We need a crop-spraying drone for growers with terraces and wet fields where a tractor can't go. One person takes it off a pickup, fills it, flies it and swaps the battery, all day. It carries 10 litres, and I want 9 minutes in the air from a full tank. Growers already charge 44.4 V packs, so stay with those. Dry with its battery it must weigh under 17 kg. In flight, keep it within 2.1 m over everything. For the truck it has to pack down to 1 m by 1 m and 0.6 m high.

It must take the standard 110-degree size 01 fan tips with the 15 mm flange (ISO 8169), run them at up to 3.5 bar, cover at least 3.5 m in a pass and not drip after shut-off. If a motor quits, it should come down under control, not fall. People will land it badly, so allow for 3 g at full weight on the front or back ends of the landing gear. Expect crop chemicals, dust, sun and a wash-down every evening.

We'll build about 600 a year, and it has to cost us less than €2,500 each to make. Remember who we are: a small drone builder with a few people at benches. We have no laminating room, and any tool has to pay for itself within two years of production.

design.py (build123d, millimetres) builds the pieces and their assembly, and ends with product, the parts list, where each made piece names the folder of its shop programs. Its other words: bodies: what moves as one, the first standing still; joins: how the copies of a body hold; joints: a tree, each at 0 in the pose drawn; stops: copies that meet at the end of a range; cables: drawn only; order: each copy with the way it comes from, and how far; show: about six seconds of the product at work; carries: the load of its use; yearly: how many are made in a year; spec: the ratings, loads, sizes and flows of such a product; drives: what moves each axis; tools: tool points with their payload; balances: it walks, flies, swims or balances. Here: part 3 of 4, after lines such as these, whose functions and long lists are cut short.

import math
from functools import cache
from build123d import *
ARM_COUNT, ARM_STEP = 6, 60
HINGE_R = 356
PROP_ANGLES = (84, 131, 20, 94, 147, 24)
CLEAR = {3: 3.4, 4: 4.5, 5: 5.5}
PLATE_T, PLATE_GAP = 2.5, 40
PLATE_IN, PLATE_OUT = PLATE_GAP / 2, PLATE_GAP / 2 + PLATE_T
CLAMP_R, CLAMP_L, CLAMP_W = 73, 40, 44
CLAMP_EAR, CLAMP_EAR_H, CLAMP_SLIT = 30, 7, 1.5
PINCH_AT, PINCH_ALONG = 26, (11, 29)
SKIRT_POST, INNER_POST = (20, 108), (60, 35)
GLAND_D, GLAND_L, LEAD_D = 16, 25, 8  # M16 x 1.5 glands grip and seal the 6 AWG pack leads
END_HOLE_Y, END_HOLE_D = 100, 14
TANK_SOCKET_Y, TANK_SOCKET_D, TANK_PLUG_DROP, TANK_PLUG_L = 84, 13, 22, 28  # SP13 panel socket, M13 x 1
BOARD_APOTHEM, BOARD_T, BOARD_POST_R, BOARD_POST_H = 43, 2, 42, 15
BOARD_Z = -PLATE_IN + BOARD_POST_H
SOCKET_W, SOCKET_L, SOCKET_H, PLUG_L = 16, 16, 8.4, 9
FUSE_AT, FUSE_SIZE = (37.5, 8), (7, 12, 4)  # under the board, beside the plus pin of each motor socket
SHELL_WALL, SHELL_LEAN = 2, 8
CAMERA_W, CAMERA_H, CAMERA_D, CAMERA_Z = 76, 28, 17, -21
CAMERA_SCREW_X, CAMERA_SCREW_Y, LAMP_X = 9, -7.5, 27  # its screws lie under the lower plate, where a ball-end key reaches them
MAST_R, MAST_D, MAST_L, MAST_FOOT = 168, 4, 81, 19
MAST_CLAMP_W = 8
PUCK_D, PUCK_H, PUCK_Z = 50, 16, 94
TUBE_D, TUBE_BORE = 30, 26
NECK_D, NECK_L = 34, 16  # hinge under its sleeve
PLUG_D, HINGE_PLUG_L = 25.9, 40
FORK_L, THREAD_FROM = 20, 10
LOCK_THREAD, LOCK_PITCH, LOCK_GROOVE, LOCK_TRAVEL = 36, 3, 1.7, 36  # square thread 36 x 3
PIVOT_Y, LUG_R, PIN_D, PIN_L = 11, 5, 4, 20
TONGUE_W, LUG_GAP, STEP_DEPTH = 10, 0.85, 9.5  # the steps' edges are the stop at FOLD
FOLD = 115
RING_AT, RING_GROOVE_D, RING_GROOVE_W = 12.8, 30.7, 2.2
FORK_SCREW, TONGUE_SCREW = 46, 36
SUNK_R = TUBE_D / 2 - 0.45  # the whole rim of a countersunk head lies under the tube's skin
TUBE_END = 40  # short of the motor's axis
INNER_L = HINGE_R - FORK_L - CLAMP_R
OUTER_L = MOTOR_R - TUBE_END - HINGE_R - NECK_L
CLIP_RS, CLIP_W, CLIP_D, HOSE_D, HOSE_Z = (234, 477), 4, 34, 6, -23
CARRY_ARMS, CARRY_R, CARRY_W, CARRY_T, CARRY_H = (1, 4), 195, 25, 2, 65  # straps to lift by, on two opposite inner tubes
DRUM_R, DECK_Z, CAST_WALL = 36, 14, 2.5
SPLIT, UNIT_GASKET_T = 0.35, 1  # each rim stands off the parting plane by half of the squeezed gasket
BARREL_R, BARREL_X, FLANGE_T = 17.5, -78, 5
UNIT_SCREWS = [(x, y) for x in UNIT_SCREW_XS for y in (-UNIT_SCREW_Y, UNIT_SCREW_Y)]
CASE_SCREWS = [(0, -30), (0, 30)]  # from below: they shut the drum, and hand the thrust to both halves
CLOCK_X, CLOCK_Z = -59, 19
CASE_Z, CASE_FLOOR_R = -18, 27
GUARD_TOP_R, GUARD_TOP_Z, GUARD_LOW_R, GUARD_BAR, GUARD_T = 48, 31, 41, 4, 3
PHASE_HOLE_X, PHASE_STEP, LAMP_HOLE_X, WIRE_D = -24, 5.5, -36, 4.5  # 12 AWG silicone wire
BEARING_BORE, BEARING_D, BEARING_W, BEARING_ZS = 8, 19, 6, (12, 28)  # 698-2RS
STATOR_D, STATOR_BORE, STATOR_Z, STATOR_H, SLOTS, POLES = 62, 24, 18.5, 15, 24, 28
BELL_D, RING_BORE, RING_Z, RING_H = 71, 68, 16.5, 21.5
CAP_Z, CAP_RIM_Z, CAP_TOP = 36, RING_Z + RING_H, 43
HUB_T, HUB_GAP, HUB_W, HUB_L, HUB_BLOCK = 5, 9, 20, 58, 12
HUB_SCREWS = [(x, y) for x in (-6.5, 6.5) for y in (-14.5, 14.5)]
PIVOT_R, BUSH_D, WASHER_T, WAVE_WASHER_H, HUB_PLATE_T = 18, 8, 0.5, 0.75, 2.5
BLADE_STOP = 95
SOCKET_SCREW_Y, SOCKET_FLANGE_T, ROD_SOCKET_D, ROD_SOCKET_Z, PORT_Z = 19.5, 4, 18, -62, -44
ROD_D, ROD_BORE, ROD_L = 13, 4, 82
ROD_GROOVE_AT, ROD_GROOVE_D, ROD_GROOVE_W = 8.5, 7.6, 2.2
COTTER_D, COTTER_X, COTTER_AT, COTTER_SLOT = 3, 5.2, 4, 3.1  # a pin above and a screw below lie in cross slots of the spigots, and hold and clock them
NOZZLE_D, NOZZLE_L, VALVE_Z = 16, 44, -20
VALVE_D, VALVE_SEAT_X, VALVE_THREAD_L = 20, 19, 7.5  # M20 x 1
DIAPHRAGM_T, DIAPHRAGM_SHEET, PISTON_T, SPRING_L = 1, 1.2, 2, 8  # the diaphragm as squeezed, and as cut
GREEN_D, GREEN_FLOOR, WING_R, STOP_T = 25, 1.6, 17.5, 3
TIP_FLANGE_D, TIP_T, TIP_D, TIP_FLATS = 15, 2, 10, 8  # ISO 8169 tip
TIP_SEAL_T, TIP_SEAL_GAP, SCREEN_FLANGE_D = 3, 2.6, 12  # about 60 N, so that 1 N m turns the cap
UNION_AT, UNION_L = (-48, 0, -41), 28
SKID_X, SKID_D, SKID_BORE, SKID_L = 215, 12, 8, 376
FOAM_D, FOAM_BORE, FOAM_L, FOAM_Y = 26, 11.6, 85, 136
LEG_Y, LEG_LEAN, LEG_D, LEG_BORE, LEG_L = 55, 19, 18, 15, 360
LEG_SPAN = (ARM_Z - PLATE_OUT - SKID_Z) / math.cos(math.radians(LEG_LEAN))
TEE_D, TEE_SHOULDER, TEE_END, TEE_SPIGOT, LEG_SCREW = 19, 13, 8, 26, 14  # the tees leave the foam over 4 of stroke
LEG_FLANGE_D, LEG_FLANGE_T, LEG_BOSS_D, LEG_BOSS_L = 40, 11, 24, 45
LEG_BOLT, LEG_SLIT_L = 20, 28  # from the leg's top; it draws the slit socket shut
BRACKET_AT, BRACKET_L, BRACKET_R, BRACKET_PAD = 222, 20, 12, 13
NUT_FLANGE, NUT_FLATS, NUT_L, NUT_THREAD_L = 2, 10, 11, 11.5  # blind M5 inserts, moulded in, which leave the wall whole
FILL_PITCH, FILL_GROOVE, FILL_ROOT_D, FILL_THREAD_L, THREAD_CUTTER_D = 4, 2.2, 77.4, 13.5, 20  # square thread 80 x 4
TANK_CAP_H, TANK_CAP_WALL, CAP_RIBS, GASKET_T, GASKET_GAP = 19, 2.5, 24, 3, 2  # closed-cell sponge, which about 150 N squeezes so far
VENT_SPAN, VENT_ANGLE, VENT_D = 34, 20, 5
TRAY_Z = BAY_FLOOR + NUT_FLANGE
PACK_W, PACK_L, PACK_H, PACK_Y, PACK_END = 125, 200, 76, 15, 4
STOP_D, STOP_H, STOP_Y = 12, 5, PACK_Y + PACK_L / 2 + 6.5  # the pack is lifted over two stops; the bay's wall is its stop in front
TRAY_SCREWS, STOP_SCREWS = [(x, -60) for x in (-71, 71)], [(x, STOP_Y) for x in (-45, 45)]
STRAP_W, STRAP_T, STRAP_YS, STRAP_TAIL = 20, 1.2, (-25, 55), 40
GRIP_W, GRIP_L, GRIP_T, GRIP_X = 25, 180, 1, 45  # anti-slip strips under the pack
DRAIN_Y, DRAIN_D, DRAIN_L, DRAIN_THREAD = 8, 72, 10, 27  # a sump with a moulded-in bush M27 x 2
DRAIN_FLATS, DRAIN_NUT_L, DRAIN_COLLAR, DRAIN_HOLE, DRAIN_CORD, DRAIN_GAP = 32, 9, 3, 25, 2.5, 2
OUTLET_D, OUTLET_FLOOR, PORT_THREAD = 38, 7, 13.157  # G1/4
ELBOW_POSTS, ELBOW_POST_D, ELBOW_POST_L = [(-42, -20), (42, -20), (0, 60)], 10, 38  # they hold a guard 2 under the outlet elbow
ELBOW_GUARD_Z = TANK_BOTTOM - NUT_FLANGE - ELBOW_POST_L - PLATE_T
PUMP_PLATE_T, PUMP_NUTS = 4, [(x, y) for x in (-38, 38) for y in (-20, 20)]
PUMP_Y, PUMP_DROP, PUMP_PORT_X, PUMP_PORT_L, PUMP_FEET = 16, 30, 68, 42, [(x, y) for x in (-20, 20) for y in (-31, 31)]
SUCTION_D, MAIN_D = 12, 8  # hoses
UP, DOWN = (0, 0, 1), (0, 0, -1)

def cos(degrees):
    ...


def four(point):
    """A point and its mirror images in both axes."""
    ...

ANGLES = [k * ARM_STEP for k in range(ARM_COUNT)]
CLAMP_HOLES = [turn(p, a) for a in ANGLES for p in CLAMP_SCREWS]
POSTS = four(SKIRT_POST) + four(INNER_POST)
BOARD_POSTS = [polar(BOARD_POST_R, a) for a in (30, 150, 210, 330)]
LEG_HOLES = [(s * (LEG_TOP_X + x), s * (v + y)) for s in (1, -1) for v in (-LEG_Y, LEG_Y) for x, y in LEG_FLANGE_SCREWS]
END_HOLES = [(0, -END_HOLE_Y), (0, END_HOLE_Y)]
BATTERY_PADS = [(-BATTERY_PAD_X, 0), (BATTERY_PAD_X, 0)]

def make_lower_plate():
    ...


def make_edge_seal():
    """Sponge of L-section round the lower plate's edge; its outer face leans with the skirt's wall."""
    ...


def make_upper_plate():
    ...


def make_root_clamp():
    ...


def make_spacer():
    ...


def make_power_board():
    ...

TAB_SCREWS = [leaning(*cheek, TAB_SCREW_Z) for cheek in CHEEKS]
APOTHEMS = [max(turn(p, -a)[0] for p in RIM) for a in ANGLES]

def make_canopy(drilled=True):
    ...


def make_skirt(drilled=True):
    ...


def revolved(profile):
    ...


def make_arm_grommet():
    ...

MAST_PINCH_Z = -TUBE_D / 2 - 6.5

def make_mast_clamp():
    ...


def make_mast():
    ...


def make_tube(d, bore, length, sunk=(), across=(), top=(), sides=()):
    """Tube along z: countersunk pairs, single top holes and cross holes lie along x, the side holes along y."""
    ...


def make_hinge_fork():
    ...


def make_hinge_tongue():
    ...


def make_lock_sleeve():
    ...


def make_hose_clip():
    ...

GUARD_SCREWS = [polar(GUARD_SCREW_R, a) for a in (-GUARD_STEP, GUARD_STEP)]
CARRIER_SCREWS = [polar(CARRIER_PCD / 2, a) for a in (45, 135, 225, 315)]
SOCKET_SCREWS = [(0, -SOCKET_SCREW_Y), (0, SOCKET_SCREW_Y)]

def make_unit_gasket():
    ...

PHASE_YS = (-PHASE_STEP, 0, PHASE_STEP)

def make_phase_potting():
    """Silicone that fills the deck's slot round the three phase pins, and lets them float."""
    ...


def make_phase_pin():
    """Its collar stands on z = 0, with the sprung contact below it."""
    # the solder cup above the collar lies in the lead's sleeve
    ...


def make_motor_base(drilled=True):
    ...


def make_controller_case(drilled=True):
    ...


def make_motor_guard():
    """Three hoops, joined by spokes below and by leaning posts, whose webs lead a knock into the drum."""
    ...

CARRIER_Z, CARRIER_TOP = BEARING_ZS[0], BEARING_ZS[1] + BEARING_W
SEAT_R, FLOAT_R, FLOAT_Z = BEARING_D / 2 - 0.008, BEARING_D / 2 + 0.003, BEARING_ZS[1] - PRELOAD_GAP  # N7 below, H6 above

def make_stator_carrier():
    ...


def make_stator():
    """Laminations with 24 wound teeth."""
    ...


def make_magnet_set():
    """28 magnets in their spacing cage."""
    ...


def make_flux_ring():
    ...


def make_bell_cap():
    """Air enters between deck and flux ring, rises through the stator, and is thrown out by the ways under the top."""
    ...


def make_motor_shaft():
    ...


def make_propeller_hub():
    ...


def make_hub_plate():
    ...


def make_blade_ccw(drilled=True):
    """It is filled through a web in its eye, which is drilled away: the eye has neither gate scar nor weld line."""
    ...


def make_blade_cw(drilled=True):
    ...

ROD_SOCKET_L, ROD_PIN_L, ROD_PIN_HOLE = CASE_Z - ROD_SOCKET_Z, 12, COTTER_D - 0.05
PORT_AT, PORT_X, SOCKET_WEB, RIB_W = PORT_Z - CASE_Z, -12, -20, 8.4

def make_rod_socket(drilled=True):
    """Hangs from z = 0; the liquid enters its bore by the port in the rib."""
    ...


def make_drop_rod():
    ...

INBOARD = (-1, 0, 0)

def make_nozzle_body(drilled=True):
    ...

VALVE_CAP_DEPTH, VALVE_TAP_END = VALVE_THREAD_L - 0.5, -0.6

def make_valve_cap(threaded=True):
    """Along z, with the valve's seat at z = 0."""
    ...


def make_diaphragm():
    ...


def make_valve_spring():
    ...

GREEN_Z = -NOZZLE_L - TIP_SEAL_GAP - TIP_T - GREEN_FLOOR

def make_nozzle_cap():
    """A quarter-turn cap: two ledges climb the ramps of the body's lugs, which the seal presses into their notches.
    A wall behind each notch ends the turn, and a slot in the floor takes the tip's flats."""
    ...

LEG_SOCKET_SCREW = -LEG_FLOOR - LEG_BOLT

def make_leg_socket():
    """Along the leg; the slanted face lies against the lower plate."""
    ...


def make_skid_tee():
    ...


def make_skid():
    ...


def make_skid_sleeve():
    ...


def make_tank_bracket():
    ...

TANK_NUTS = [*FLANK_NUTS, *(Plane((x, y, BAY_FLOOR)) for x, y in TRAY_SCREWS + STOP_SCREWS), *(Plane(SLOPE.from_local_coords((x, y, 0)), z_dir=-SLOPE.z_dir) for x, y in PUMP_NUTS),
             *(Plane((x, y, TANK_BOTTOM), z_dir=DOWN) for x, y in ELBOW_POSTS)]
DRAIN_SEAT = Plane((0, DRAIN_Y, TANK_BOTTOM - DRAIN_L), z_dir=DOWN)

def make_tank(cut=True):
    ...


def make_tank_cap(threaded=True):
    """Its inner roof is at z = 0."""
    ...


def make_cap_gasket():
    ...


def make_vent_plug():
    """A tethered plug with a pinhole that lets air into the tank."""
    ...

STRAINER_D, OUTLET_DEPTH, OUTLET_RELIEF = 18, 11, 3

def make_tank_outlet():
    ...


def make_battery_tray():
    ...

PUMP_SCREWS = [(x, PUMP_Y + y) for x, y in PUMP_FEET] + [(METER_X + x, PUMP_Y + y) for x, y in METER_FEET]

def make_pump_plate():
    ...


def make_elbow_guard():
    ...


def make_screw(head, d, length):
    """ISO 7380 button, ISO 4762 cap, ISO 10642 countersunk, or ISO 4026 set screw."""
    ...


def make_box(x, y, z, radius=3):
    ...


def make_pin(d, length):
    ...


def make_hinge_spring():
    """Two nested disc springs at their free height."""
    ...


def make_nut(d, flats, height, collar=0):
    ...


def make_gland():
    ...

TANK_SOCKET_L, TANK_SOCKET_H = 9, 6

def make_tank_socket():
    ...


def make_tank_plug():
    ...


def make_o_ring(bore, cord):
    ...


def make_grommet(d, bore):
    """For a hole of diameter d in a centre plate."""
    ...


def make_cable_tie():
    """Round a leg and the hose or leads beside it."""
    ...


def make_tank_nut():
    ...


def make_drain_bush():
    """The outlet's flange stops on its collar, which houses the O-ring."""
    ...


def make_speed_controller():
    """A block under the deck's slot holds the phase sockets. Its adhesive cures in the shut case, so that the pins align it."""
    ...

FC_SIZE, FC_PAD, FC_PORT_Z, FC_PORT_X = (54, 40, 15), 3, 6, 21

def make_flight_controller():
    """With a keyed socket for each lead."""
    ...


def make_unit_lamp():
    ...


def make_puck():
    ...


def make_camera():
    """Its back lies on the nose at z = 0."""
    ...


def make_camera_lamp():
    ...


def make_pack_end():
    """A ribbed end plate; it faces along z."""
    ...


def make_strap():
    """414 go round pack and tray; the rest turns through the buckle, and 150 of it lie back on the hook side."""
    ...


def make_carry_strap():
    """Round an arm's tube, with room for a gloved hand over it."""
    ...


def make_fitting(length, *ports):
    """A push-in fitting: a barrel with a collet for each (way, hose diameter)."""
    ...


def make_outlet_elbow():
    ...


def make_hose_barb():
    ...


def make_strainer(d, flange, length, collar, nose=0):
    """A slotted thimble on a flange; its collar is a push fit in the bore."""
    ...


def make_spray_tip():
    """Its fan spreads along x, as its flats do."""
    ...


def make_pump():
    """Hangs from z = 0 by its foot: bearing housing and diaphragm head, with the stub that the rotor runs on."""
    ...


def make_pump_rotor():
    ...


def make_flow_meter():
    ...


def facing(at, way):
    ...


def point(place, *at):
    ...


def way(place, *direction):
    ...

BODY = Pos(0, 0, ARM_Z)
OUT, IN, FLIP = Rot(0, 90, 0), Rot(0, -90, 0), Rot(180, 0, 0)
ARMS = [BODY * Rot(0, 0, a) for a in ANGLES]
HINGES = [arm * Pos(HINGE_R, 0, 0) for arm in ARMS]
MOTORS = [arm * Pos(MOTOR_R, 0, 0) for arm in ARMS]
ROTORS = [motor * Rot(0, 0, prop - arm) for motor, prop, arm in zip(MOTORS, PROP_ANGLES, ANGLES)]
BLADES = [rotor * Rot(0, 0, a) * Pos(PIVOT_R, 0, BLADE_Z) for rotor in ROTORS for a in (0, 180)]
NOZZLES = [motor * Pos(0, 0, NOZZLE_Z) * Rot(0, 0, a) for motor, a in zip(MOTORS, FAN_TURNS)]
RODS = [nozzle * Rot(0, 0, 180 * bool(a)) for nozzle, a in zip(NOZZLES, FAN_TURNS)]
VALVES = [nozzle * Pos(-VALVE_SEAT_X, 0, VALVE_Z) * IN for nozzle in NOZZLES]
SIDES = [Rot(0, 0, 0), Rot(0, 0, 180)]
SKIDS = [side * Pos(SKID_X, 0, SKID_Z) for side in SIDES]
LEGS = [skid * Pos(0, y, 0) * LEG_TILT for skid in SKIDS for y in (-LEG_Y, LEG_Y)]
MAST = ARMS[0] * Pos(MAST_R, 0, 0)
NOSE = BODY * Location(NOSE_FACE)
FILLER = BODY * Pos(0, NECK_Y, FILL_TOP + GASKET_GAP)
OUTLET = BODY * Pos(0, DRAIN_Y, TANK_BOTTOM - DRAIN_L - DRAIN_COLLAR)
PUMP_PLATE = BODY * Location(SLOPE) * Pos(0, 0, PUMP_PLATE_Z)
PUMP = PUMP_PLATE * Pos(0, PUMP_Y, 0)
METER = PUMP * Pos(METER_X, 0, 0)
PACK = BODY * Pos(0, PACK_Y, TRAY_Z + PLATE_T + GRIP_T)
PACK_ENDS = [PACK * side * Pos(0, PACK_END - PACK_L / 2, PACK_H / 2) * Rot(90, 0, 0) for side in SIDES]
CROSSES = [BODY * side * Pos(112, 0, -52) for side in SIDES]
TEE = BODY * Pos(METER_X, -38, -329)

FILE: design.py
GLANDS = [BODY * Pos(x, y, -PLATE_OUT) * FLIP for x, y in BATTERY_PADS]
TANK_SOCKET = BODY * Pos(0, TANK_SOCKET_Y, -PLATE_OUT) * FLIP
PLUS_PLUG, MINUS_PLUG = BODY * facing((-142, 20, -100), (-1, 0, -1.2)), BODY * facing((-40, 122, -60), (0, 1, 0))
UNIONS = [motor * Pos(*UNION_AT) * Rot(0, 10, 0) for motor in MOTORS]
MODULE_Y, MODULE_SIZE = 76, (36, 26, 12)
SOCKET_Z = BOARD_Z + BOARD_T
CROSS_L, TEE_L, BATTERY_PLUG_L = 16, 18, 36
TIE_PLACES = [(0, 170, -90), (3, 170, 90), (1, 170, 90), (1, 290, 90)]  # leg, height along it, side
TIES = [LEGS[leg] * Pos(0, 0, z) * Rot(0, 0, side) for leg, z, side in TIE_PLACES]

SCREWS = {
    "Clamp screw": ("button", 3, 8), "Pinch screw": ("cap", 3, 14), "Arm stop screw": ("button", 3, 10), "Spacer screw": ("button", 3, 8),
    "Skirt screw": ("button", 3, 10), "Canopy screw": ("button", 3, 5), "Camera screw": ("button", 3, 8), "Board screw": ("button", 3, 8),
    "Post screw": ("button", 3, 10), "Mast screw": ("button", 3, 10), "Fork screw": ("sunk", 3, 5), "Tongue screw": ("sunk", 3, 5),
    "Unit screw": ("cap", 3, 10), "Clocking screw": ("button", 3, 6), "Guard screw": ("button", 3, 10), "Carrier screw": ("button", 3, 6),
    "Shaft screw": ("button", 4, 8), "Hub screw": ("sunk", 3, 10), "Blade screw": ("button", 4, 16), "Rod screw": ("button", 3, 10),
    "Leg socket screw": ("button", 4, 10), "Leg top screw": ("button", 4, 30), "Leg foot screw": ("button", 3, 20), "Skid set screw": ("set", 4, 4),
    "Tank bolt": ("button", 5, 35), "Tray screw": ("button", 5, 12), "Plate screw": ("button", 5, 12), "Pump screw": ("button", 3, 8),
    "Case screw": ("button", 3, 25), "Nozzle screw": ("button", 3, 22), "Stop screw": ("button", 5, 16),
    "Elbow screw": ("button", 5, 50),
}
# where each screw's head bears; its z points the way it is taken out
SEATS = {
    "Clamp screw": [BODY * f * Pos(x, s * y, PLATE_OUT) for f, s in ((FLIP, -1), (SIDES[0], 1)) for x, y in CLAMP_HOLES],
    "Pinch screw": [arm * Pos(CLAMP_R + x, PINCH_AT, CLAMP_EAR_H) for arm in ARMS for x in PINCH_ALONG],
    "Arm stop screw": [arm * facing((CLAMP_R + CLAMP_L / 2, -CLAMP_W / 2, 0), (0, -1, 0)) for arm in ARMS],
    "Spacer screw": [BODY * Pos(x, y, -PLATE_OUT) * FLIP for x, y in four(INNER_POST)] + [BODY * Pos(x, y, PLATE_OUT) for x, y in POSTS],
    "Skirt screw": [BODY * Pos(x, y, -PLATE_OUT - SHELL_WALL) * FLIP for x, y in four(SKIRT_POST)],
    "Canopy screw": [BODY * Location(seat) for seat in TAB_SCREWS],
    "Camera screw": [NOSE * Pos(x, CAMERA_SCREW_Y, -SHELL_WALL * cos(SHELL_LEAN)) * FLIP for x in (-CAMERA_SCREW_X, CAMERA_SCREW_X)],
    "Board screw": [BODY * Pos(x, y, SOCKET_Z) for x, y in BOARD_POSTS],
    "Post screw": [BODY * Pos(x, y, -PLATE_OUT) * FLIP for x, y in BOARD_POSTS],
    "Mast screw": [MAST * facing((0, -5, MAST_PINCH_Z), (0, -1, 0))],
    "Fork screw": [hinge * f * Pos(-FORK_SCREW, 0, SUNK_R) for hinge in HINGES for f in (SIDES[0], FLIP)],
    "Tongue screw": [hinge * f * Pos(TONGUE_SCREW, 0, SUNK_R) for hinge in HINGES for f in (SIDES[0], FLIP)],
    "Unit screw": [motor * Pos(x, y, FLANGE_T) for motor in MOTORS for x, y in UNIT_SCREWS],
    "Clocking screw": [motor * Pos(CLOCK_X, 0, CLOCK_Z) for motor in MOTORS],
    "Guard screw": [motor * Pos(x, y, CASE_Z - GUARD_T) * FLIP for motor in MOTORS for x, y in GUARD_SCREWS],
    "Carrier screw": [motor * Pos(x, y, DECK_Z - CAST_WALL) * FLIP for motor in MOTORS for x, y in CARRIER_SCREWS],
    "Shaft screw": [rotor * Pos(0, 0, CARRIER_Z - 1) * FLIP for rotor in ROTORS],
    "Hub screw": [rotor * Pos(x, y, CAP_TOP + HUB_T) for rotor in ROTORS for x, y in HUB_SCREWS],
    "Blade screw": [blade * Pos(0, 0, HUB_GAP / 2 + HUB_PLATE_T) for blade in BLADES],
    "Rod screw": [motor * Pos(x, y, CASE_Z - SOCKET_FLANGE_T) * FLIP for motor in MOTORS for x, y in SOCKET_SCREWS],
    "Leg socket screw": [BODY * Pos(x, y, -PLATE_IN) for x, y in LEG_HOLES],
    "Leg top screw": [leg * facing((0, s * LEG_BOSS_D / 2, LEG_SPAN + LEG_SOCKET_SCREW), (0, s, 0)) for leg, s in zip(LEGS, (-1, 1, -1, 1))],
    "Leg foot screw": [leg * facing((0, s * LEG_D / 2, TEE_SHOULDER + LEG_SCREW), (0, s, 0)) for leg, s in zip(LEGS, (-1, 1, -1, 1))],
    "Skid set screw": [leg * Pos(-SKID_D / 2 - 4, 0, 0) * IN for leg in LEGS],
    "Tank bolt": [leg * Pos(BRACKET_R, 0, BRACKET_AT) * OUT for leg in LEGS],
    "Tray screw": [BODY * Pos(x, y, TRAY_Z + PLATE_T) for x, y in TRAY_SCREWS],
    "Plate screw": [PUMP_PLATE * Pos(x, y, 0) * FLIP for x, y in PUMP_NUTS],
    "Pump screw": [PUMP_PLATE * Pos(x, y, -4) * FLIP for x, y in PUMP_SCREWS],
    "Case screw": [motor * Pos(x, y, CASE_Z) * FLIP for motor in MOTORS for x, y in CASE_SCREWS],
    "Nozzle screw": [nozzle * facing((COTTER_X, -NOZZLE_D / 2, -COTTER_AT), (0, -1, 0)) for nozzle in NOZZLES],
    "Stop screw": [BODY * Pos(x, y, TRAY_Z + PLATE_T + STOP_H) for x, y in STOP_SCREWS],
    "Elbow screw": [BODY * Pos(x, y, ELBOW_GUARD_Z) * FLIP for x, y in ELBOW_POSTS],
}


def each(places, piece, *shifts):
    """Copies of a piece at every place, once for each shift."""
    return [Compound.cast(piece.wrapped.Moved((place * shift).wrapped)) for place in places for shift in shifts or [Location()]]


def screws(name):
    return each(SEATS[name], make_screw(*SCREWS[name]))


def lifted(*heights):
    return [Pos(0, 0, z) for z in heights]


if __name__ == "__main__":
    inner_tube = make_tube(TUBE_D, TUBE_BORE, INNER_L, sunk=[HINGE_R - FORK_SCREW - CLAMP_R], sides=[(CLAMP_L / 2, 3.2, -1)])
    outer_tube = make_tube(TUBE_D, TUBE_BORE, OUTER_L, sunk=[TONGUE_SCREW - NECK_L], top=[(OUTER_L + TUBE_END + CLOCK_X, 3.2)])
    leg = make_tube(LEG_D, LEG_BORE, LEG_L, across=[(BRACKET_AT - TEE_SHOULDER, CLEAR[5])], sides=[(z, size, s) for z, size in ((LEG_SCREW, 3.2), (LEG_L - LEG_BOLT, 4.1)) for s in (1, -1)])
    battery_plug = revolved([(0, 0), (5, 0), (7, 6), (7, BATTERY_PLUG_L - 6), (5, BATTERY_PLUG_L), (0, BATTERY_PLUG_L)])
    lying, over_plate = Rot(90, 0, 0), Pos(0, 0, -PLATE_T) * FLIP
    assembly = Compound(children=[
        BODY * Pos(0, 0, -PLATE_OUT) * make_lower_plate(),  # Lower plate-1
        BODY * Pos(0, 0, PLATE_IN) * make_upper_plate(),  # Upper plate-1
        *each(ARMS, make_root_clamp(), Pos(CLAMP_R, 0, 0)),  # Root clamp
        *each([BODY * Pos(x, y, -PLATE_IN) for x, y in POSTS], make_spacer()),  # Spacer
        BODY * make_canopy(),  # Canopy-1
        BODY * make_skirt(),  # Skirt-1
        *each(SEATS["Canopy screw"], revolved([(1.5, 0), (2, 0), (2, -3), (1.5, -3)]), Pos(0, 0, -SHELL_WALL * cos(SHELL_LEAN))),  # Tab insert
        *each([arm * Pos(r, 0, 0) * OUT for arm, r in zip(ARMS, APOTHEMS)], make_arm_grommet()),  # Arm grommet
        BODY * Pos(0, 0, -PLATE_OUT) * make_edge_seal(),  # Edge seal-1
        *each(GLANDS, make_gland()),  # Lead gland
        *each(GLANDS, make_nut(GLAND_D, 22, 5), over_plate),  # Gland nut
        TANK_SOCKET * make_tank_socket(),  # Tank socket-1
        TANK_SOCKET * over_plate * make_nut(TANK_SOCKET_D, 17, 4),  # Panel nut-1
        TANK_SOCKET * make_tank_plug(),  # Tank plug-1
        *each([BODY * Pos(*at, PLATE_IN) for at in END_HOLES], make_grommet(END_HOLE_D, 10)),  # End grommet
        BODY * Pos(0, 0, BOARD_Z) * make_power_board(),  # Power board-1
        *each([BODY * Pos(x, y, -PLATE_IN) for x, y in BOARD_POSTS], make_tube(6, 3, BOARD_POST_H)),  # Board post
        *each(ARMS, make_box(SOCKET_L, SOCKET_W, SOCKET_H, 0.5), Pos(BOARD_APOTHEM + 2 - SOCKET_L / 2, 0, SOCKET_Z)),  # Motor socket
        *each(ARMS, make_box(PLUG_L, SOCKET_W, SOCKET_H, 0.5), Pos(BOARD_APOTHEM + 2 + PLUG_L / 2, 0, SOCKET_Z)),  # Motor plug
        *each(ARMS, make_box(*FUSE_SIZE, 0.5), Pos(*FUSE_AT, BOARD_Z - FUSE_SIZE[2])),  # Arm fuse
        BODY * Pos(0, 0, PLATE_OUT) * make_box(*FC_SIZE[:2], FC_PAD),  # Damping pad-1
        BODY * Pos(0, 0, PLATE_OUT + FC_PAD) * make_flight_controller(),  # Flight controller-1
        BODY * Pos(0, MODULE_Y, PLATE_OUT) * make_box(*MODULE_SIZE),  # Power module-1
        BODY * Pos(0, -MODULE_Y, PLATE_OUT) * make_box(*MODULE_SIZE, 5),  # Receiver-1
        NOSE * make_camera(),  # Camera-1
        *each([NOSE], make_camera_lamp(), *(Pos(x, -3, CAMERA_D - 5) for x in (-LAMP_X, LAMP_X))),  # Camera lamp
        MAST * Pos(-MAST_CLAMP_W / 2, 0, 0) * make_mast_clamp(),  # Mast clamp-1
        MAST * Pos(0, 0, MAST_FOOT) * make_mast(),  # Mast-1
        MAST * Pos(0, 0, PUCK_Z) * make_puck(),  # Antenna-1
        *each(ARMS, inner_tube, Pos(CLAMP_R, 0, 0) * OUT),  # Inner tube
        *each(HINGES, make_hinge_fork(), OUT),  # Hinge fork
        *each(HINGES, make_hinge_tongue(), IN),  # Hinge tongue
        *each(HINGES, make_pin(PIN_D, PIN_L), Pos(0, PIVOT_Y, -PIN_L / 2)),  # Hinge pin
        *each(HINGES, make_hinge_spring(), *(Pos(0, PIVOT_Y, 0) * f * Pos(0, 0, TONGUE_W / 2) for f in (SIDES[0], FLIP))),  # Hinge spring
        *each(HINGES, make_o_ring(30.5, 1.5), Pos(RING_AT, 0, 0) * OUT),  # Sleeve ring
        *each(HINGES, make_lock_sleeve(), Pos(-FORK_L, 0, 0) * OUT),  # Lock sleeve
        *each(HINGES, outer_tube, Pos(NECK_L, 0, 0) * OUT),  # Outer tube
        *each([arm * Pos(r, 0, 0) * OUT for r in CLIP_RS for arm in ARMS], make_hose_clip()),  # Hose clip
        *each(MOTORS, make_motor_base()),  # Motor base
        *each(MOTORS, make_controller_case()),  # Controller case
        *each(MOTORS, make_unit_gasket(), *lifted(-UNIT_GASKET_T / 2)),  # Unit gasket
        *each(MOTORS, make_phase_potting()),  # Phase potting
        *each(MOTORS, make_phase_pin(), *(Pos(PHASE_HOLE_X, y, DECK_Z - CAST_WALL) for y in PHASE_YS)),  # Phase pin
        *each(MOTORS, make_speed_controller()),  # Speed controller
        *each(MOTORS, make_unit_lamp()),  # Arm lamp
        *each(MOTORS, make_motor_guard()),  # Motor guard
        *each(MOTORS, make_stator_carrier()),  # Stator carrier
        *each(MOTORS, make_stator(), *lifted(STATOR_Z)),  # Stator
        *each(MOTORS, make_tube(BEARING_D, 11.6, BEARING_W), *lifted(*BEARING_ZS)),  # Bearing outer ring
        *each(MOTORS, make_tube(18.6, 14, WAVE_WASHER_H), *lifted(FLOAT_Z)),  # Preload washer
        *each(ROTORS, make_tube(11.5, BEARING_BORE, BEARING_W), *lifted(*BEARING_ZS)),  # Bearing inner ring
        *each(ROTORS, make_tube(11, BEARING_BORE + 0.1, BEARING_ZS[1] - CARRIER_Z - BEARING_W), *lifted(CARRIER_Z + BEARING_W)),  # Bearing spacer
        *each(ROTORS, make_motor_shaft()),  # Motor shaft
        *each(ROTORS, make_tube(11, 4.3, 1), *lifted(CARRIER_Z - 1)),  # Shaft washer
        *each(ROTORS, make_bell_cap()),  # Bell cap
        *each(ROTORS, make_flux_ring(), *lifted(RING_Z)),  # Flux ring
        *each(ROTORS, make_magnet_set(), *lifted(STATOR_Z)),  # Magnet set
        *each(ROTORS, make_propeller_hub(), *lifted(CAP_TOP)),  # Propeller hub
        *each(ROTORS, make_hub_plate(), *lifted(CAP_TOP + HUB_T + HUB_GAP)),  # Hub plate
        *each(BLADES, make_tube(BUSH_D, 4.1, HUB_GAP), *lifted(-HUB_GAP / 2)),  # Blade bush
        *each(BLADES, make_tube(18, BUSH_D + 0.2, WASHER_T), *lifted(-HUB_GAP / 2)),  # Blade washer
        *each(BLADES, make_tube(16, 8.4, WAVE_WASHER_H), *lifted(HUB_GAP / 2 - WAVE_WASHER_H)),  # Wave washer
        *each([b for k, b in enumerate(BLADES) if k // 2 % 2 == 0], make_blade_ccw()),  # Blade CCW
        *each([b for k, b in enumerate(BLADES) if k // 2 % 2], make_blade_cw()),  # Blade CW
        *each(MOTORS, make_rod_socket(), *lifted(CASE_Z)),  # Rod socket
        *each(MOTORS, make_hose_barb(), Pos(PORT_X, 0, PORT_Z) * IN),  # Hose barb
        *each(UNIONS, make_fitting(UNION_L / 2, ((1, 0, 0), HOSE_D), (INBOARD, HOSE_D))),  # Hose union
        *each(RODS, make_drop_rod()),  # Drop rod
        *each(RODS, make_o_ring(7.5, 1.5), *lifted(-ROD_GROOVE_AT, ROD_L + ROD_GROOVE_AT)),  # Rod seal
        *each(MOTORS, make_pin(COTTER_D, ROD_PIN_L), Pos(COTTER_X, ROD_PIN_L / 2, ROD_SOCKET_Z + COTTER_AT) * lying),  # Rod pin
        *each(NOZZLES, make_nozzle_body()),  # Nozzle body
        *each(SEATS["Nozzle screw"], make_nut(3, 5.5, 2.4, 1.6), Pos(0, 0, -NOZZLE_D) * FLIP),  # Nozzle nut
        *each(VALVES, make_diaphragm(), *lifted((DIAPHRAGM_T - DIAPHRAGM_SHEET) / 2)),  # Diaphragm
        *each(VALVES, revolved([(0, 0), (4.8, 0), (4.8, PISTON_T), (3, PISTON_T), (3, PISTON_T + 3), (0, PISTON_T + 3)]), *lifted(DIAPHRAGM_T)),  # Valve piston
        *each(VALVES, make_valve_spring(), *lifted(DIAPHRAGM_T + PISTON_T)),  # Valve spring
        *each(VALVES, make_valve_cap()),  # Valve cap
        *each(NOZZLES, make_strainer(8, SCREEN_FLANGE_D, 15, 10.48, 0.8), *lifted(-NOZZLE_L)),  # Tip screen
        *each(NOZZLES, make_tube(TIP_FLANGE_D, 8, TIP_SEAL_T), *lifted(-NOZZLE_L - (TIP_SEAL_T + TIP_SEAL_GAP) / 2)),  # Tip seal
        *each(NOZZLES, make_spray_tip(), *lifted(GREEN_Z + GREEN_FLOOR)),  # Spray tip

        *each(NOZZLES, make_nozzle_cap(), *lifted(GREEN_Z)),  # Nozzle cap
        *each(LEGS, make_leg_socket(), *lifted(LEG_SPAN)),  # Leg socket
        *each(LEGS, leg, *lifted(TEE_SHOULDER)),  # Leg
        *each(SEATS["Leg top screw"], make_nut(4, 7, 3.2, 1.8), Pos(0, 0, -LEG_BOSS_D) * FLIP),  # Leg nut
        *each(LEGS, make_tank_bracket(), *lifted(BRACKET_AT - BRACKET_L / 2)),  # Tank bracket
        *each(LEGS, make_skid_tee()),  # Skid tee
        *each(SKIDS, make_skid(), lying * Pos(0, 0, -SKID_L / 2)),  # Skid
        *each(SKIDS, make_skid_sleeve(), *(lying * Pos(0, 0, y - FOAM_L / 2) for y in (-FOAM_Y, 0, FOAM_Y))),  # Skid sleeve
        *each(SKIDS, revolved([(0, 0), (FOAM_BORE / 2, 0), (FOAM_BORE / 2, -8), (7.5, -8), (7.5, 3, 2), (0, 3)]), *(f * lying * Pos(0, 0, SKID_L / 2) for f in SIDES)),  # Skid cap
        BODY * make_tank(),  # Tank-1
        *each([BODY * Location(seat) for seat in TANK_NUTS], make_tank_nut()),  # Tank nut
        BODY * Location(DRAIN_SEAT) * make_drain_bush(),  # Drain bush-1
        FILLER * make_tank_cap(),  # Tank cap-1
        FILLER * Pos(0, 0, -(GASKET_T + GASKET_GAP) / 2) * make_cap_gasket(),  # Cap gasket-1
        FILLER * Pos(0, 0, TANK_CAP_WALL) * Rot(0, 0, VENT_ANGLE) * make_vent_plug(),  # Vent plug-1
        OUTLET * make_tank_outlet(),  # Tank outlet-1
        OUTLET * Pos(0, 0, OUTLET_DEPTH) * make_strainer(STRAINER_D, 22, 32, 19, 6),  # Tank strainer-1
        OUTLET * Pos(0, 0, DRAIN_GAP / 2) * make_o_ring(DRAIN_THREAD, DRAIN_CORD),  # Outlet gasket-1
        OUTLET * Pos(0, 0, -OUTLET_FLOOR) * make_outlet_elbow(),  # Outlet elbow-1
        *each([BODY * Pos(x, y, ELBOW_GUARD_Z + PLATE_T) for x, y in ELBOW_POSTS], make_tube(ELBOW_POST_D, 5.3, ELBOW_POST_L)),  # Elbow post
        BODY * Pos(0, 0, ELBOW_GUARD_Z) * make_elbow_guard(),  # Elbow guard-1
        PUMP_PLATE * make_pump_plate(),  # Pump plate-1
        PUMP * make_pump(),  # Pump-1
        PUMP * Pos(0, 0, -PUMP_DROP) * OUT * make_pump_rotor(),  # Pump rotor-1
        METER * make_flow_meter(),  # Flow meter-1
        TEE * make_fitting(TEE_L, *((w, MAIN_D) for w in ((1, 0, 0), INBOARD, (0, 1, 0)))),  # Hose tee-1
        *each(CROSSES, make_fitting(CROSS_L, (DOWN, MAIN_D), *((w, HOSE_D) for w in ((1, 0, 0), (0, 1, 0), (0, -1, 0))))),  # Hose cross
        BODY * Pos(0, 0, TRAY_Z) * make_battery_tray(),  # Battery tray-1
        *each(SEATS["Stop screw"], make_tube(STOP_D, 5.3, STOP_H), *lifted(-STOP_H)),  # Tray stop
        *each([PACK], make_box(GRIP_W, GRIP_L, GRIP_T), *(Pos(x, 0, -GRIP_T) for x in (-GRIP_X, GRIP_X))),  # Battery pad
        PACK * make_box(PACK_W, PACK_L - 2 * PACK_END, PACK_H, 1),  # Battery-1
        *each(PACK_ENDS, make_pack_end()),  # Battery end
        *each(PACK_ENDS, make_box(24, 14, 2.5), *(Pos(s * (PACK_W / 2 - 13), PACK_H / 2 - 17, PACK_END) for s in (1, -1))),  # Battery bumper
        *each([BODY * Pos(0, y, TRAY_Z + (PACK_H + GRIP_T + PLATE_T) / 2) * lying for y in STRAP_YS], make_strap()),  # Battery strap
        *each([ARMS[k] for k in CARRY_ARMS], make_carry_strap(), Pos(CARRY_R, 0, 0)),  # Carry strap
        *each(TIES, make_cable_tie()),  # Cable tie
        PLUS_PLUG * battery_plug,  # Plus plug-1
        MINUS_PLUG * battery_plug,  # Minus plug-1
        *screws("Clamp screw"),  # Clamp screw
        *screws("Pinch screw"),  # Pinch screw
        *screws("Arm stop screw"),  # Arm stop screw
        *screws("Spacer screw"),  # Spacer screw
        *screws("Skirt screw"),  # Skirt screw
        *screws("Canopy screw"),  # Canopy screw
        *screws("Camera screw"),  # Camera screw
        *screws("Board screw"),  # Board screw
        *screws("Post screw"),  # Post screw
        *screws("Mast screw"),  # Mast screw
        *screws("Fork screw"),  # Fork screw
        *screws("Tongue screw"),  # Tongue screw
        *screws("Unit screw"),  # Unit screw
        *screws("Clocking screw"),  # Clocking screw
        *screws("Guard screw"),  # Guard screw
        *screws("Carrier screw"),  # Carrier screw
        *screws("Shaft screw"),  # Shaft screw
        *screws("Hub screw"),  # Hub screw
        *screws("Blade screw"),  # Blade screw
        *screws("Rod screw"),  # Rod screw
        *screws("Leg socket screw"),  # Leg socket screw
        *screws("Leg top screw"),  # Leg top screw
        *screws("Leg foot screw"),  # Leg foot screw
        *screws("Skid set screw"),  # Skid set screw
        *screws("Tank bolt"),  # Tank bolt
        *screws("Tray screw"),  # Tray screw
        *screws("Plate screw"),  # Plate screw
        *screws("Pump screw"),  # Pump screw
        *screws("Case screw"),  # Case screw
        *screws("Nozzle screw"),  # Nozzle screw
        *screws("Stop screw"),  # Stop screw
        *screws("Elbow screw"),  # Elbow screw
    ])


# ---------------------------------------------------------------- the product
def made(name, material, finish):
    return {name: {"folder": name.lower().replace(" ", "_"), "material": material, "finish": finish}}


def bought(name, what, finish, material=None, grams=None, **more):
    return {name: {"bought": what, "finish": finish, **({"material": material} if material else {}), **({"grams": grams} if grams else {}), **more}}


def thread(male, d, pitch, start, end):
    return {"male": male, "d": d, "pitch": pitch, "from": list(start), "to": list(end)}


ALUMINIUM, LAMINATE, NYLON, ACETAL = "aluminium 6061-T6", "phenolic laminate", "PA6-GF30", "acetal (POM)"
SKID_ALLOY = "aluminium 7075-T6"
BLACK, ANODISED, PAINTED, CARBON, RED, STEEL = "#1b1c1e plastic", "#1d1e21 anodised aluminium", "#1d1e21 paint", "#26282b plastic", "#d8143c plastic", "stainless steel"
STANDARD = {"button": "ISO7380", "cap": "ISO4762", "sunk": "ISO10642", "set": "ISO4026"}
PACK_NAME = "lithium polymer battery 12S 44.4 V 12000 mAh 30C with protection and thermistor"
PUMP_NAME = "brushless motor 48 V 150 W with driver and diaphragm pump head, 5 L/min 0.35 MPa IP67, push-in ports 12 and 8 mm"
CAMERA_NAME, MOTOR_NAME = "FPV camera 12 V 6 W with two LED lamps", "frameless outrunner motor 6215 180 KV 44.4 V 2500 W, class H winding, N42SH magnets"
PLUG_NAME, TANK_PLUG_NAME = "XT60PW connector pair 60 A", "keyed SP13 connector pair, 7 poles 5 A IP68"
BEARING_NAME = "sealed ball bearing 698-2RS, 8 x 19 x 6"

PIECES = {
    **made("Lower plate", LAMINATE, CARBON), **made("Upper plate", LAMINATE, CARBON), **made("Battery tray", LAMINATE, CARBON),
    **made("Root clamp", ALUMINIUM, ANODISED), **made("Spacer", ALUMINIUM, "#a01822 anodised aluminium"), **made("Canopy", "ASA", RED), **made("Skirt", "ASA", RED),
    **made("Arm grommet", "rubber EPDM", "black rubber"), **made("Power board", "FR4", "green plastic"),
    **made("Mast clamp", ALUMINIUM, ANODISED),
    **made("Hinge fork", ALUMINIUM, ANODISED), **made("Hinge tongue", ALUMINIUM, ANODISED), **made("Lock sleeve", ALUMINIUM, ANODISED), **made("Hose clip", "TPU", BLACK),
    **made("Motor base", "aluminium A380", PAINTED), **made("Controller case", "aluminium A380", PAINTED), **made("Motor guard", NYLON, BLACK),
    **made("Stator carrier", ALUMINIUM, ANODISED), **made("Motor shaft", "stainless steel 303", STEEL), **made("Bell cap", ALUMINIUM, ANODISED),
    **made("Flux ring", "mild steel S235", PAINTED), **made("Propeller hub", ALUMINIUM, ANODISED), **made("Hub plate", ALUMINIUM, ANODISED),
    **made("Blade CCW", NYLON, "#2f3236 plastic"), **made("Blade CW", NYLON, "#2f3236 plastic"),
    **made("Rod socket", NYLON, BLACK), **made("Drop rod", ALUMINIUM, ANODISED), **made("Nozzle body", ACETAL, BLACK), **made("Valve cap", ACETAL, BLACK),
    **made("Diaphragm", "rubber FKM", "black rubber"), **made("Valve spring", "stainless steel 304", STEEL), **made("Nozzle cap", ACETAL, "#0aa573 plastic"),
    **made("Leg socket", ALUMINIUM, ANODISED), **made("Tank bracket", ALUMINIUM, ANODISED), **made("Skid tee", ALUMINIUM, ANODISED),
    **made("Skid", SKID_ALLOY, "aluminium"), **made("Skid sleeve", "foam", "black rubber"),
    **made("Tank", "HDPE", "#e9edf1 plastic"), **made("Tank cap", "PP", "#0a96f0 plastic"),
    **made("Cap gasket", "foam", "white rubber"), **made("Unit gasket", "foam", "black rubber"),
    **made("Vent plug", "TPE", "#d5ecf8 plastic"), **made("Tank outlet", ACETAL, BLACK), **made("Pump plate", "aluminium 5052-H32", ANODISED),
    **made("Elbow guard", ALUMINIUM, ANODISED),
    # tubes and mast are bought as stock lengths, and the maker cuts and drills them
    **bought("Inner tube", f"carbon fibre tube {TUBE_D} x {TUBE_BORE} x {INNER_L}", CARBON, "carbon fibre", 71),
    **bought("Outer tube", f"carbon fibre tube {TUBE_D} x {TUBE_BORE} x {OUTER_L}", CARBON, "carbon fibre", 65),
    **bought("Leg", f"carbon fibre tube {LEG_D} x {LEG_BORE} x {LEG_L}", CARBON, "carbon fibre", 43),
    **bought("Mast", f"carbon fibre rod {MAST_D} x {MAST_L}", CARBON, "carbon fibre", 1.6),
    **bought("Tab insert", "INSERT M3x3", "brass"), **bought("Sleeve ring", "ORING 30.5x1.5", "black rubber", "rubber NBR"),
    **bought("Hinge pin", f"hardened stainless dowel pin ISO 8734 {PIN_D} x {PIN_L}", STEEL, "stainless steel 420", 2),
    **bought("Hinge spring", "two nested stainless disc springs DIN 2093 A8, 8 x 4.2 x 0.4, 1 high when free, 420 N at 0.85", STEEL, "stainless spring steel 301", 0.2, flexible=True),
    **bought("Board post", f"nylon spacer M3 x {BOARD_POST_H}, tapped through", BLACK, "PA6", 0.5, threads=[thread(False, 3, 0.5, (0, 0, 0), (0, 0, BOARD_POST_H))]),
    **bought("Motor socket", PLUG_NAME, "#f0b418 plastic", "PA6", 4), **bought("Motor plug", PLUG_NAME, "#f0b418 plastic", "PA6", 3),
    **bought("Lead gland", f"GLAND M{GLAND_D}", BLACK), **bought("End grommet", "rubber grommet 14 x 10", "black rubber", "rubber EPDM", 1),
    **bought("Gland nut", "nylon lock nut M16 x 1.5", BLACK, "PA6", 1.3, threads=[thread(False, GLAND_D, 1.5, (0, 0, 0), (0, 0, 5))]),
    **bought("Tank socket", TANK_PLUG_NAME, BLACK, "PA6", 5, threads=[thread(True, TANK_SOCKET_D, 1, (0, 0, 0), (0, 0, -TANK_SOCKET_L))]),
    **bought("Tank plug", TANK_PLUG_NAME, BLACK, "PA6", 10),
    **bought("Panel nut", "nylon lock nut M13 x 1", BLACK, "PA6", 0.6, threads=[thread(False, TANK_SOCKET_D, 1, (0, 0, 0), (0, 0, 4))]),
    **bought("Edge seal", "self-adhesive EPDM sponge strip, L-section 7 x 4", "black rubber", "foam", 5),
    **bought("Damping pad", "self-adhesive damping foam pad 54 x 40 x 3", "black rubber", "foam", 2),
    **bought("Flight controller", "agricultural flight controller 5 V 3 W with gyroscopes, accelerometers and barometer", "#4a4f57 paint", "aluminium", 60),
    **bought("Power module", "power module 12S to 5 V 3 A and 12 V 1 A", BLACK, "aluminium", 40),
    **bought("Receiver", "radio and video receiver 2.4 GHz 12 V 2 W", BLACK, "ABS", 20),
    **bought("Antenna", "GNSS antenna with compass 5 V 0.5 W", "white plastic", "ASA", 35),
    **bought("Camera", CAMERA_NAME, BLACK, "ABS", 50, threads=[thread(False, 3, 0.5, (x, CAMERA_SCREW_Y, 0), (x, CAMERA_SCREW_Y, 8)) for x in (-CAMERA_SCREW_X, CAMERA_SCREW_X)]),
    **bought("Camera lamp", CAMERA_NAME, "#eef2f6 plastic", "PC", 1),
    **bought("Speed controller", "round potted brushless speed controller 12S 80 A with three 3.5 mm bullet sockets, for an integrated power unit", "#30343a plastic", "epoxy", 85),
    **bought("Phase potting", "neutral-cure silicone potting compound", "black rubber", "silicone", 0.2),
    **bought("Phase pin", "gold-plated bullet connector 3.5 mm, male, 30 A, 60 A for 10 s", "brass", "brass", 0.8),
    **bought("Arm lamp", "LED navigation lamp 5 V 1 W", "clear", "PC", 4),
    **bought("Stator", MOTOR_NAME, "copper", "electrical steel M270-35A", 215), **bought("Magnet set", MOTOR_NAME, "nickel", "neodymium", 50),
    **bought("Bearing outer ring", BEARING_NAME, STEEL, grams=5), **bought("Bearing inner ring", BEARING_NAME, STEEL, grams=2.2),
    **bought("Bearing spacer", "aluminium spacer bush 8.1 x 11 x 10", "aluminium", "aluminium", 1.2),
    **bought("Shaft washer", "stainless washer 4.3 x 11 x 1", STEEL, "stainless steel 304", 0.6),
    **bought("Blade bush", "stainless spacer bush 4.1 x 8 x 9", STEEL, "stainless steel 304", 2.6),
    **bought("Blade washer", "PTFE thrust washer 8.2 x 18 x 0.5", BLACK, "PTFE", 0.2),
    **bought("Preload washer", "wave spring washer 14 x 18.6 x 0.25, 1.05 high when free, 30 N at 0.6", STEEL, "stainless spring steel 301", 0.2, flexible=True),
    **bought("Wave washer", "light wave spring washer 8.4 x 16 x 0.2, 0.9 high when free, 30 N at 0.6", STEEL, "stainless spring steel 301", 0.3, flexible=True),
    **bought("Hose barb", "stainless hose barb M5 for 6 x 4 hose, with seal", STEEL, "stainless steel 316", 2, threads=[thread(True, 5, 0.8, (0, 0, 0), (0, 0, -7))]),
    **bought("Hose union", "push-in union 6 mm", BLACK, ACETAL, 4), **bought("Hose tee", "push-in tee 8 mm", BLACK, ACETAL, 9),
    **bought("Hose cross", "push-in distributor, 8 mm to three 6 mm", BLACK, ACETAL, 9),
    **bought("Valve piston", "spring seat for a diaphragm check valve", "white plastic", ACETAL, 0.3),
    **bought("Tip screen", "nozzle strainer 50 mesh", "#2a62c8 plastic", "PP", 1), **bought("Tip seal", "flat seal 8 x 15 x 3, 50 Shore A", "black rubber", "rubber FKM", 0.6),
    **bought("Rod seal", "ORING 7.5x1.5", "black rubber", "rubber FKM"), **bought("Rod pin", f"ISO2338 {COTTER_D}x{ROD_PIN_L}", STEEL),
    **bought("Nozzle nut", "ISO10511 M3", STEEL), **bought("Spray tip", "flat-fan spray tip 110-01, ISO 8169", "#0aa573 plastic", ACETAL, 1),
    **bought("Leg nut", "ISO10511 M4", STEEL), **bought("Skid cap", "rubber end cap for 12 mm tube", "black rubber", "rubber EPDM", 1),
    **bought("Tank nut", "blind hexagon moulding-in insert M5", STEEL, "stainless steel 316", 7, threads=[thread(False, 5, 0.8, (0, 0, NUT_FLANGE), (0, 0, NUT_FLANGE - NUT_THREAD_L))]),
    **bought("Drain bush", "hexagon moulding-in insert M27 x 2", STEEL, "stainless steel 316", 29,
             threads=[thread(False, DRAIN_THREAD, 2, (0, 0, DRAIN_COLLAR - DRAIN_GAP), (0, 0, -DRAIN_NUT_L))]),
    **bought("Tank strainer", "thimble strainer 18 x 32, 40 mesh", STEEL, "stainless steel 316", 6),
    **bought("Outlet gasket", f"ORING {DRAIN_THREAD}x{DRAIN_CORD}", "black rubber", "rubber FKM"),
    **bought("Outlet elbow", "swivel push-in elbow G1/4 to 12 mm, with seal", BLACK, ACETAL, 14, threads=[thread(True, PORT_THREAD, 1.337, (0, 0, 0), (0, 0, 8))]),
    **bought("Pump", PUMP_NAME, BLACK, "aluminium", 318), **bought("Pump rotor", PUMP_NAME, PAINTED, "steel", 70),
    **bought("Flow meter", "turbine flow meter 0.2 to 6 L/min 5 V, push-in ports 8 mm", BLACK, ACETAL, 35),
    **bought("Battery", PACK_NAME, BLACK, "lithium polymer", 3250), **bought("Battery end", PACK_NAME, "aluminium", "aluminium", 70),
    **bought("Battery bumper", PACK_NAME, "#55575a plastic", "rubber", 2),
    **bought("Battery pad", "self-adhesive anti-slip strip 25 x 180 x 1", "black rubber", "silicone", 5),
    **bought("Cable tie", "cable tie 3.6 x 150", BLACK, "PA6", 0.6),
    **bought("Battery strap", "hook-and-loop strap 20 x 600 with buckle", "black fabric", "fabric", 14),
    **bought("Tray stop", f"aluminium spacer bush 5.3 x {STOP_D} x {STOP_H}", ANODISED, "aluminium", 1.2),
    **bought("Elbow post", f"aluminium spacer bush 5.3 x {ELBOW_POST_D} x {ELBOW_POST_L}", ANODISED, "aluminium", 5.8),
    **bought("Arm fuse", "surface-mount fuse 60 A 75 V DC, breaks 1500 A", "white plastic", "epoxy", 1),
    **bought("Carry strap", "TPU-coated webbing strap 25 x 360 x 2 with stainless buckle", RED, "TPU", 30),
    **bought("Plus plug", "anti-spark 10 mm bullet connector pair 180 A, 400 A for 10 s", "#c0182c plastic", "PA6", 30),
    **bought("Minus plug", "10 mm bullet connector pair 180 A, 400 A for 10 s", BLACK, "PA6", 28),
    **{name: {"bought": f"{STANDARD[head]} M{d}x{length}", "finish": STEEL} for name, (head, d, length) in SCREWS.items()},
}
PIECES["Nozzle body"]["threads"] = [thread(True, VALVE_D, 1, (1.4 - VALVE_SEAT_X, 0, VALVE_Z), (VALVE_THREAD_L - VALVE_SEAT_X, 0, VALVE_Z))]
PIECES["Valve cap"]["threads"] = [thread(False, VALVE_D, 1, (0, 0, -VALVE_CAP_DEPTH), (0, 0, VALVE_TAP_END))]
PIECES["Tank outlet"]["threads"] = [thread(True, DRAIN_THREAD, 2, (0, 0, OUTLET_RELIEF), (0, 0, OUTLET_DEPTH)), thread(False, PORT_THREAD, 1.337, (0, 0, -OUTLET_FLOOR), (0, 0, OUTLET_RELIEF))]

SIX = range(ARM_COUNT)


def nth(name, k, count=1):
    """The copies of a piece in the k-th set of count."""
    return [f"{name}-{k * count + i + 1}" for i in range(count)]


def first(name, count):
    return nth(name, 0, count)


def of(k, *names, count=1):
    return [copy for name in names for copy in nth(name, k, count)]


def blade(b):
    return f"Blade {'CW' if b // 2 % 2 else 'CCW'}-{b // 4 * 2 + b % 2 + 1}"


def blade_name(b):
    return f"blade {b // 2 + 1}{'ab'[b % 2]}"


BODIES = {"frame": ["Lower plate-1"], "pump rotor": ["Pump rotor-1"], "cap": ["Tank cap-1", "Cap gasket-1", "Vent plug-1"]}
for k in SIX:
    BODIES[f"arm {k + 1}"] = [
        *of(k, "Hinge tongue", "Sleeve ring", "Outer tube", "Motor base", "Controller case", "Speed controller", "Arm lamp", "Motor guard", "Stator carrier", "Stator",
            "Clocking screw", "Rod socket", "Hose barb", "Hose union", "Drop rod", "Nozzle body", "Diaphragm", "Valve piston", "Valve spring", "Valve cap",
            "Tip screen", "Tip seal", "Spray tip", "Nozzle cap", "Unit gasket", "Phase potting", "Preload washer", "Rod pin", "Nozzle screw", "Nozzle nut"),
        *of(k, "Tongue screw", "Guard screw", "Case screw", "Rod screw", "Rod seal", "Bearing outer ring", count=2),
        *of(k, "Phase pin", count=len(PHASE_YS)), *of(k, "Unit screw", "Carrier screw", count=4), *nth("Hose clip", k + ARM_COUNT)]
    BODIES[f"sleeve {k + 1}"] = nth("Lock sleeve", k)
    BODIES[f"rotor {k + 1}"] = [*of(k, "Bell cap", "Flux ring", "Magnet set", "Motor shaft", "Bearing spacer", "Shaft washer", "Shaft screw", "Propeller hub", "Hub plate"),
                                *of(k, "Bearing inner ring", "Blade bush", "Blade washer", "Wave washer", "Blade screw", count=2), *of(k, "Hub screw", count=4)]
BODIES.update({blade_name(b): [blade(b)] for b in range(2 * ARM_COUNT)})

TANK_INSERT_COPIES = [*first("Tank nut", len(TANK_NUTS)), "Drain bush-1"]  # the tank is moulded round them: groove and hexagon shut them in
JOINS = [
    *([a, b, how] for k in SIX for (a,), (b,), how in [(nth(p, k), nth(q, k), how) for p, q, how in (
        ("Inner tube", "Root clamp", "clamp"), ("Hinge fork", "Inner tube", "glue"), ("Hinge pin", "Hinge fork", "press"), ("Hinge tongue", "Outer tube", "glue"),
        ("Hose clip", "Inner tube", "press"), ("Arm grommet", "Inner tube", "press"), ("Motor base", "Outer tube", "clamp"), ("Controller case", "Outer tube", "clamp"),
        ("Speed controller", "Controller case", "glue"), ("Arm lamp", "Controller case", "glue"), ("Stator", "Stator carrier", "glue"),
        ("Motor shaft", "Bell cap", "press"), ("Flux ring", "Bell cap", "glue"), ("Magnet set", "Flux ring", "glue"), ("Phase potting", "Motor base", "glue"), ("Rod pin", "Rod socket", "press"),
        ("Tip screen", "Nozzle body", "press"),  # lightly, for the time that the cap is off; in use the tip seal holds it
        ("Nozzle cap", "Nozzle body", "snap"))]),  # a bayonet, held in its notches by the tip seal's spring
    *([f"Hose clip-{k + 1 + ARM_COUNT}", f"Outer tube-{k + 1}", "press"] for k in SIX),
    *([f"Bearing outer ring-{2 * k + 1}", f"Stator carrier-{k + 1}", "press"] for k in SIX),
    *([pin, f"Phase potting-{k + 1}", "glue"] for k in SIX for pin in nth("Phase pin", k, len(PHASE_YS))),
    *([part, "Power board-1", "solder"] for part in first("Motor socket", ARM_COUNT) + first("Arm fuse", ARM_COUNT)),
    *([insert, "Skirt-1", "press"] for insert in first("Tab insert", 4)),  # knurled, and set with heat
    *([copy, f"Skid-{k + 1}", "press"] for k in (0, 1) for copy in nth("Skid sleeve", k, 3) + nth("Skid cap", k, 2)),
    *([module, "Upper plate-1", "glue"] for module in ("Damping pad-1", "Power module-1", "Receiver-1")),  # by adhesive tape
    # the straps are drawn tight through a buckle, and closed by hook and loop
    *([strap, "Battery-1", "tie"] for strap in first("Battery strap", 2)), *([strap, "Battery tray-1", "tie"] for strap in first("Battery strap", 2)),
    *([pad, "Battery tray-1", "glue"] for pad in first("Battery pad", 2)),
    *([f"Carry strap-{i + 1}", f"Inner tube-{k + 1}", "tie"] for i, k in enumerate(CARRY_ARMS)),
    *([f"Cable tie-{k + 1}", f"Leg-{leg + 1}", "tie"] for k, (leg, _, _) in enumerate(TIE_PLACES)),
    # threadlocker; every other screw in metal has it too, and isn't listed
    *([screw, f"{seat}-{k + 1}", "glue"] for k in SIX for name, seat, count in (("Shaft screw", "Motor shaft", 1), ("Hub screw", "Bell cap", 4), ("Blade screw", "Propeller hub", 2))
      for screw in nth(name, k, count)),
    ["Flight controller-1", "Damping pad-1", "glue"], ["Mast clamp-1", "Inner tube-1", "clamp"], ["Mast-1", "Mast clamp-1", "glue"], ["Antenna-1", "Mast-1", "glue"],
    ["Edge seal-1", "Lower plate-1", "glue"], ["Cap gasket-1", "Tank cap-1", "press"], ["Tank strainer-1", "Tank outlet-1", "press"],
    ["Vent plug-1", "Tank cap-1", "press"],  # a barb holds the plug, and its tether is stretched over a stud
]

UNLOCK = 360 * LOCK_TRAVEL / LOCK_PITCH


def stowed(k):
    """Sleeve off its thread, hub across the arm, both blades laid back along the tube."""
    across = (ANGLES[k] - PROP_ANGLES[k] + 90 + 180) % 360 - 180
    return {f"lock {k + 1}": UNLOCK, f"rotor {k + 1}": across, blade_name(2 * k): 90, blade_name(2 * k + 1): -90}


JOINTS = [
    # the sleeve holds an arm straight; the disc springs' friction keeps a folded one where it is put
    *({"name": f"fold {k + 1}", "type": "hinge", "on": "frame", "moves": f"arm {k + 1}", "at": point(HINGES[k], 0, PIVOT_Y, 0), "axis": UP, "range": [0, FOLD],
       "after": stowed(k), "holds_by": [f"Hinge spring-{2 * k + 1}", f"Hinge tongue-{k + 1}"]} for k in SIX),
    # a sleeve is screwed for three turns, and then slides along the outer tube
    *({"name": f"lock {k + 1}", "type": "screw", "on": f"arm {k + 1}", "moves": f"sleeve {k + 1}", "at": point(HINGES[k], 0, 0, 0), "axis": way(ARMS[k], 1, 0, 0),
       "pitch": LOCK_PITCH, "range": [0, UNLOCK], "comes_out": True} for k in SIX),
    *({"name": f"rotor {k + 1}", "type": "hinge", "on": f"arm {k + 1}", "moves": f"rotor {k + 1}", "at": point(MOTORS[k], 0, 0, STATOR_Z + STATOR_H / 2), "axis": UP} for k in SIX),
    *({"name": blade_name(b), "type": "hinge", "on": f"rotor {b // 2 + 1}", "moves": blade_name(b), "at": point(place, 0, 0, 0), "axis": UP,
       "range": [-BLADE_STOP, BLADE_STOP], "holds_by": [f"Wave washer-{b + 1}", blade(b)]} for b, place in enumerate(BLADES)),
    {"name": "pump", "type": "hinge", "on": "frame", "moves": "pump rotor", "at": point(PUMP, -16, 0, -PUMP_DROP), "axis": [1, 0, 0]},
    {"name": "tank cap", "type": "screw", "on": "frame", "moves": "cap", "at": point(FILLER, 0, 0, 0), "axis": UP, "pitch": FILL_PITCH, "range": [0, 1440], "comes_out": True},
]


def cable(d, finish, *stations):
    """Stations are (body, place, point, direction), the last two in the place's frame."""
    return {"d": d, "finish": finish, "through": [[body, point(place, *at), way(place, *Vector(*heading).normalized())] for body, place, at, heading in stations]}


def on(place, *stations, body="frame"):
    return [(body, place, at, heading) for at, heading in stations]


X, Y, Z, BACK, FRONT = (1, 0, 0), (0, 1, 0), UP, INBOARD, (0, -1, 0)
HOSE, RED_WIRE, BLACK_WIRE = "#e4e7ea plastic", "#c0182c rubber", "black rubber"
PLUG_END, PLUG_Z = BOARD_APOTHEM + 2 + PLUG_L, SOCKET_Z + SOCKET_H / 2
DECK, BRAID_D = PLATE_OUT + FC_PAD + FC_PORT_Z, 11


WAVE_L, WAVE_H = 64, 7.5  # each wave holds 8 mm of slack; folding takes 29
LOOM_Y = PIVOT_Y - 14.5  # both power wires bend round the pin at over three diameters
LOOM_IN, LOOM_OUT = HINGE_R - FORK_L - HINGE_PLUG_L, HINGE_R + NECK_L + HINGE_PLUG_L


def waves(start, count, z):
    """From side to side inside a tube."""
    return [((start + WAVE_L * (k + 0.75) / 2, WAVE_H * (-1) ** k, z), X) for k in range(2 * count)]


def through_hinge(k, y, z, past=0):
    return [*on(ARMS[k], ((LOOM_IN - past, y, z), X), ((HINGE_R - 4, y, z), X)), *on(ARMS[k], ((HINGE_R + 4, y, z), X), ((LOOM_OUT + past, y, z), X), body=f"arm {k + 1}")]


def through_arm(k, level, in_hinge, end):
    """Down the inner tube, through the hinge, and down the outer tube to the speed controller."""
    arm, start = f"arm {k + 1}", LOOM_IN - 3.25 * WAVE_L
    return [*on(ARMS[k], ((start, 0, level), X), *waves(start, 3, level)), *through_hinge(k, *in_hinge),
            *on(ARMS[k], *waves(LOOM_OUT + 10, 2, level), body=arm), *on(MOTORS[k], ((-50, 0, level), X), (end, X), body=arm)]
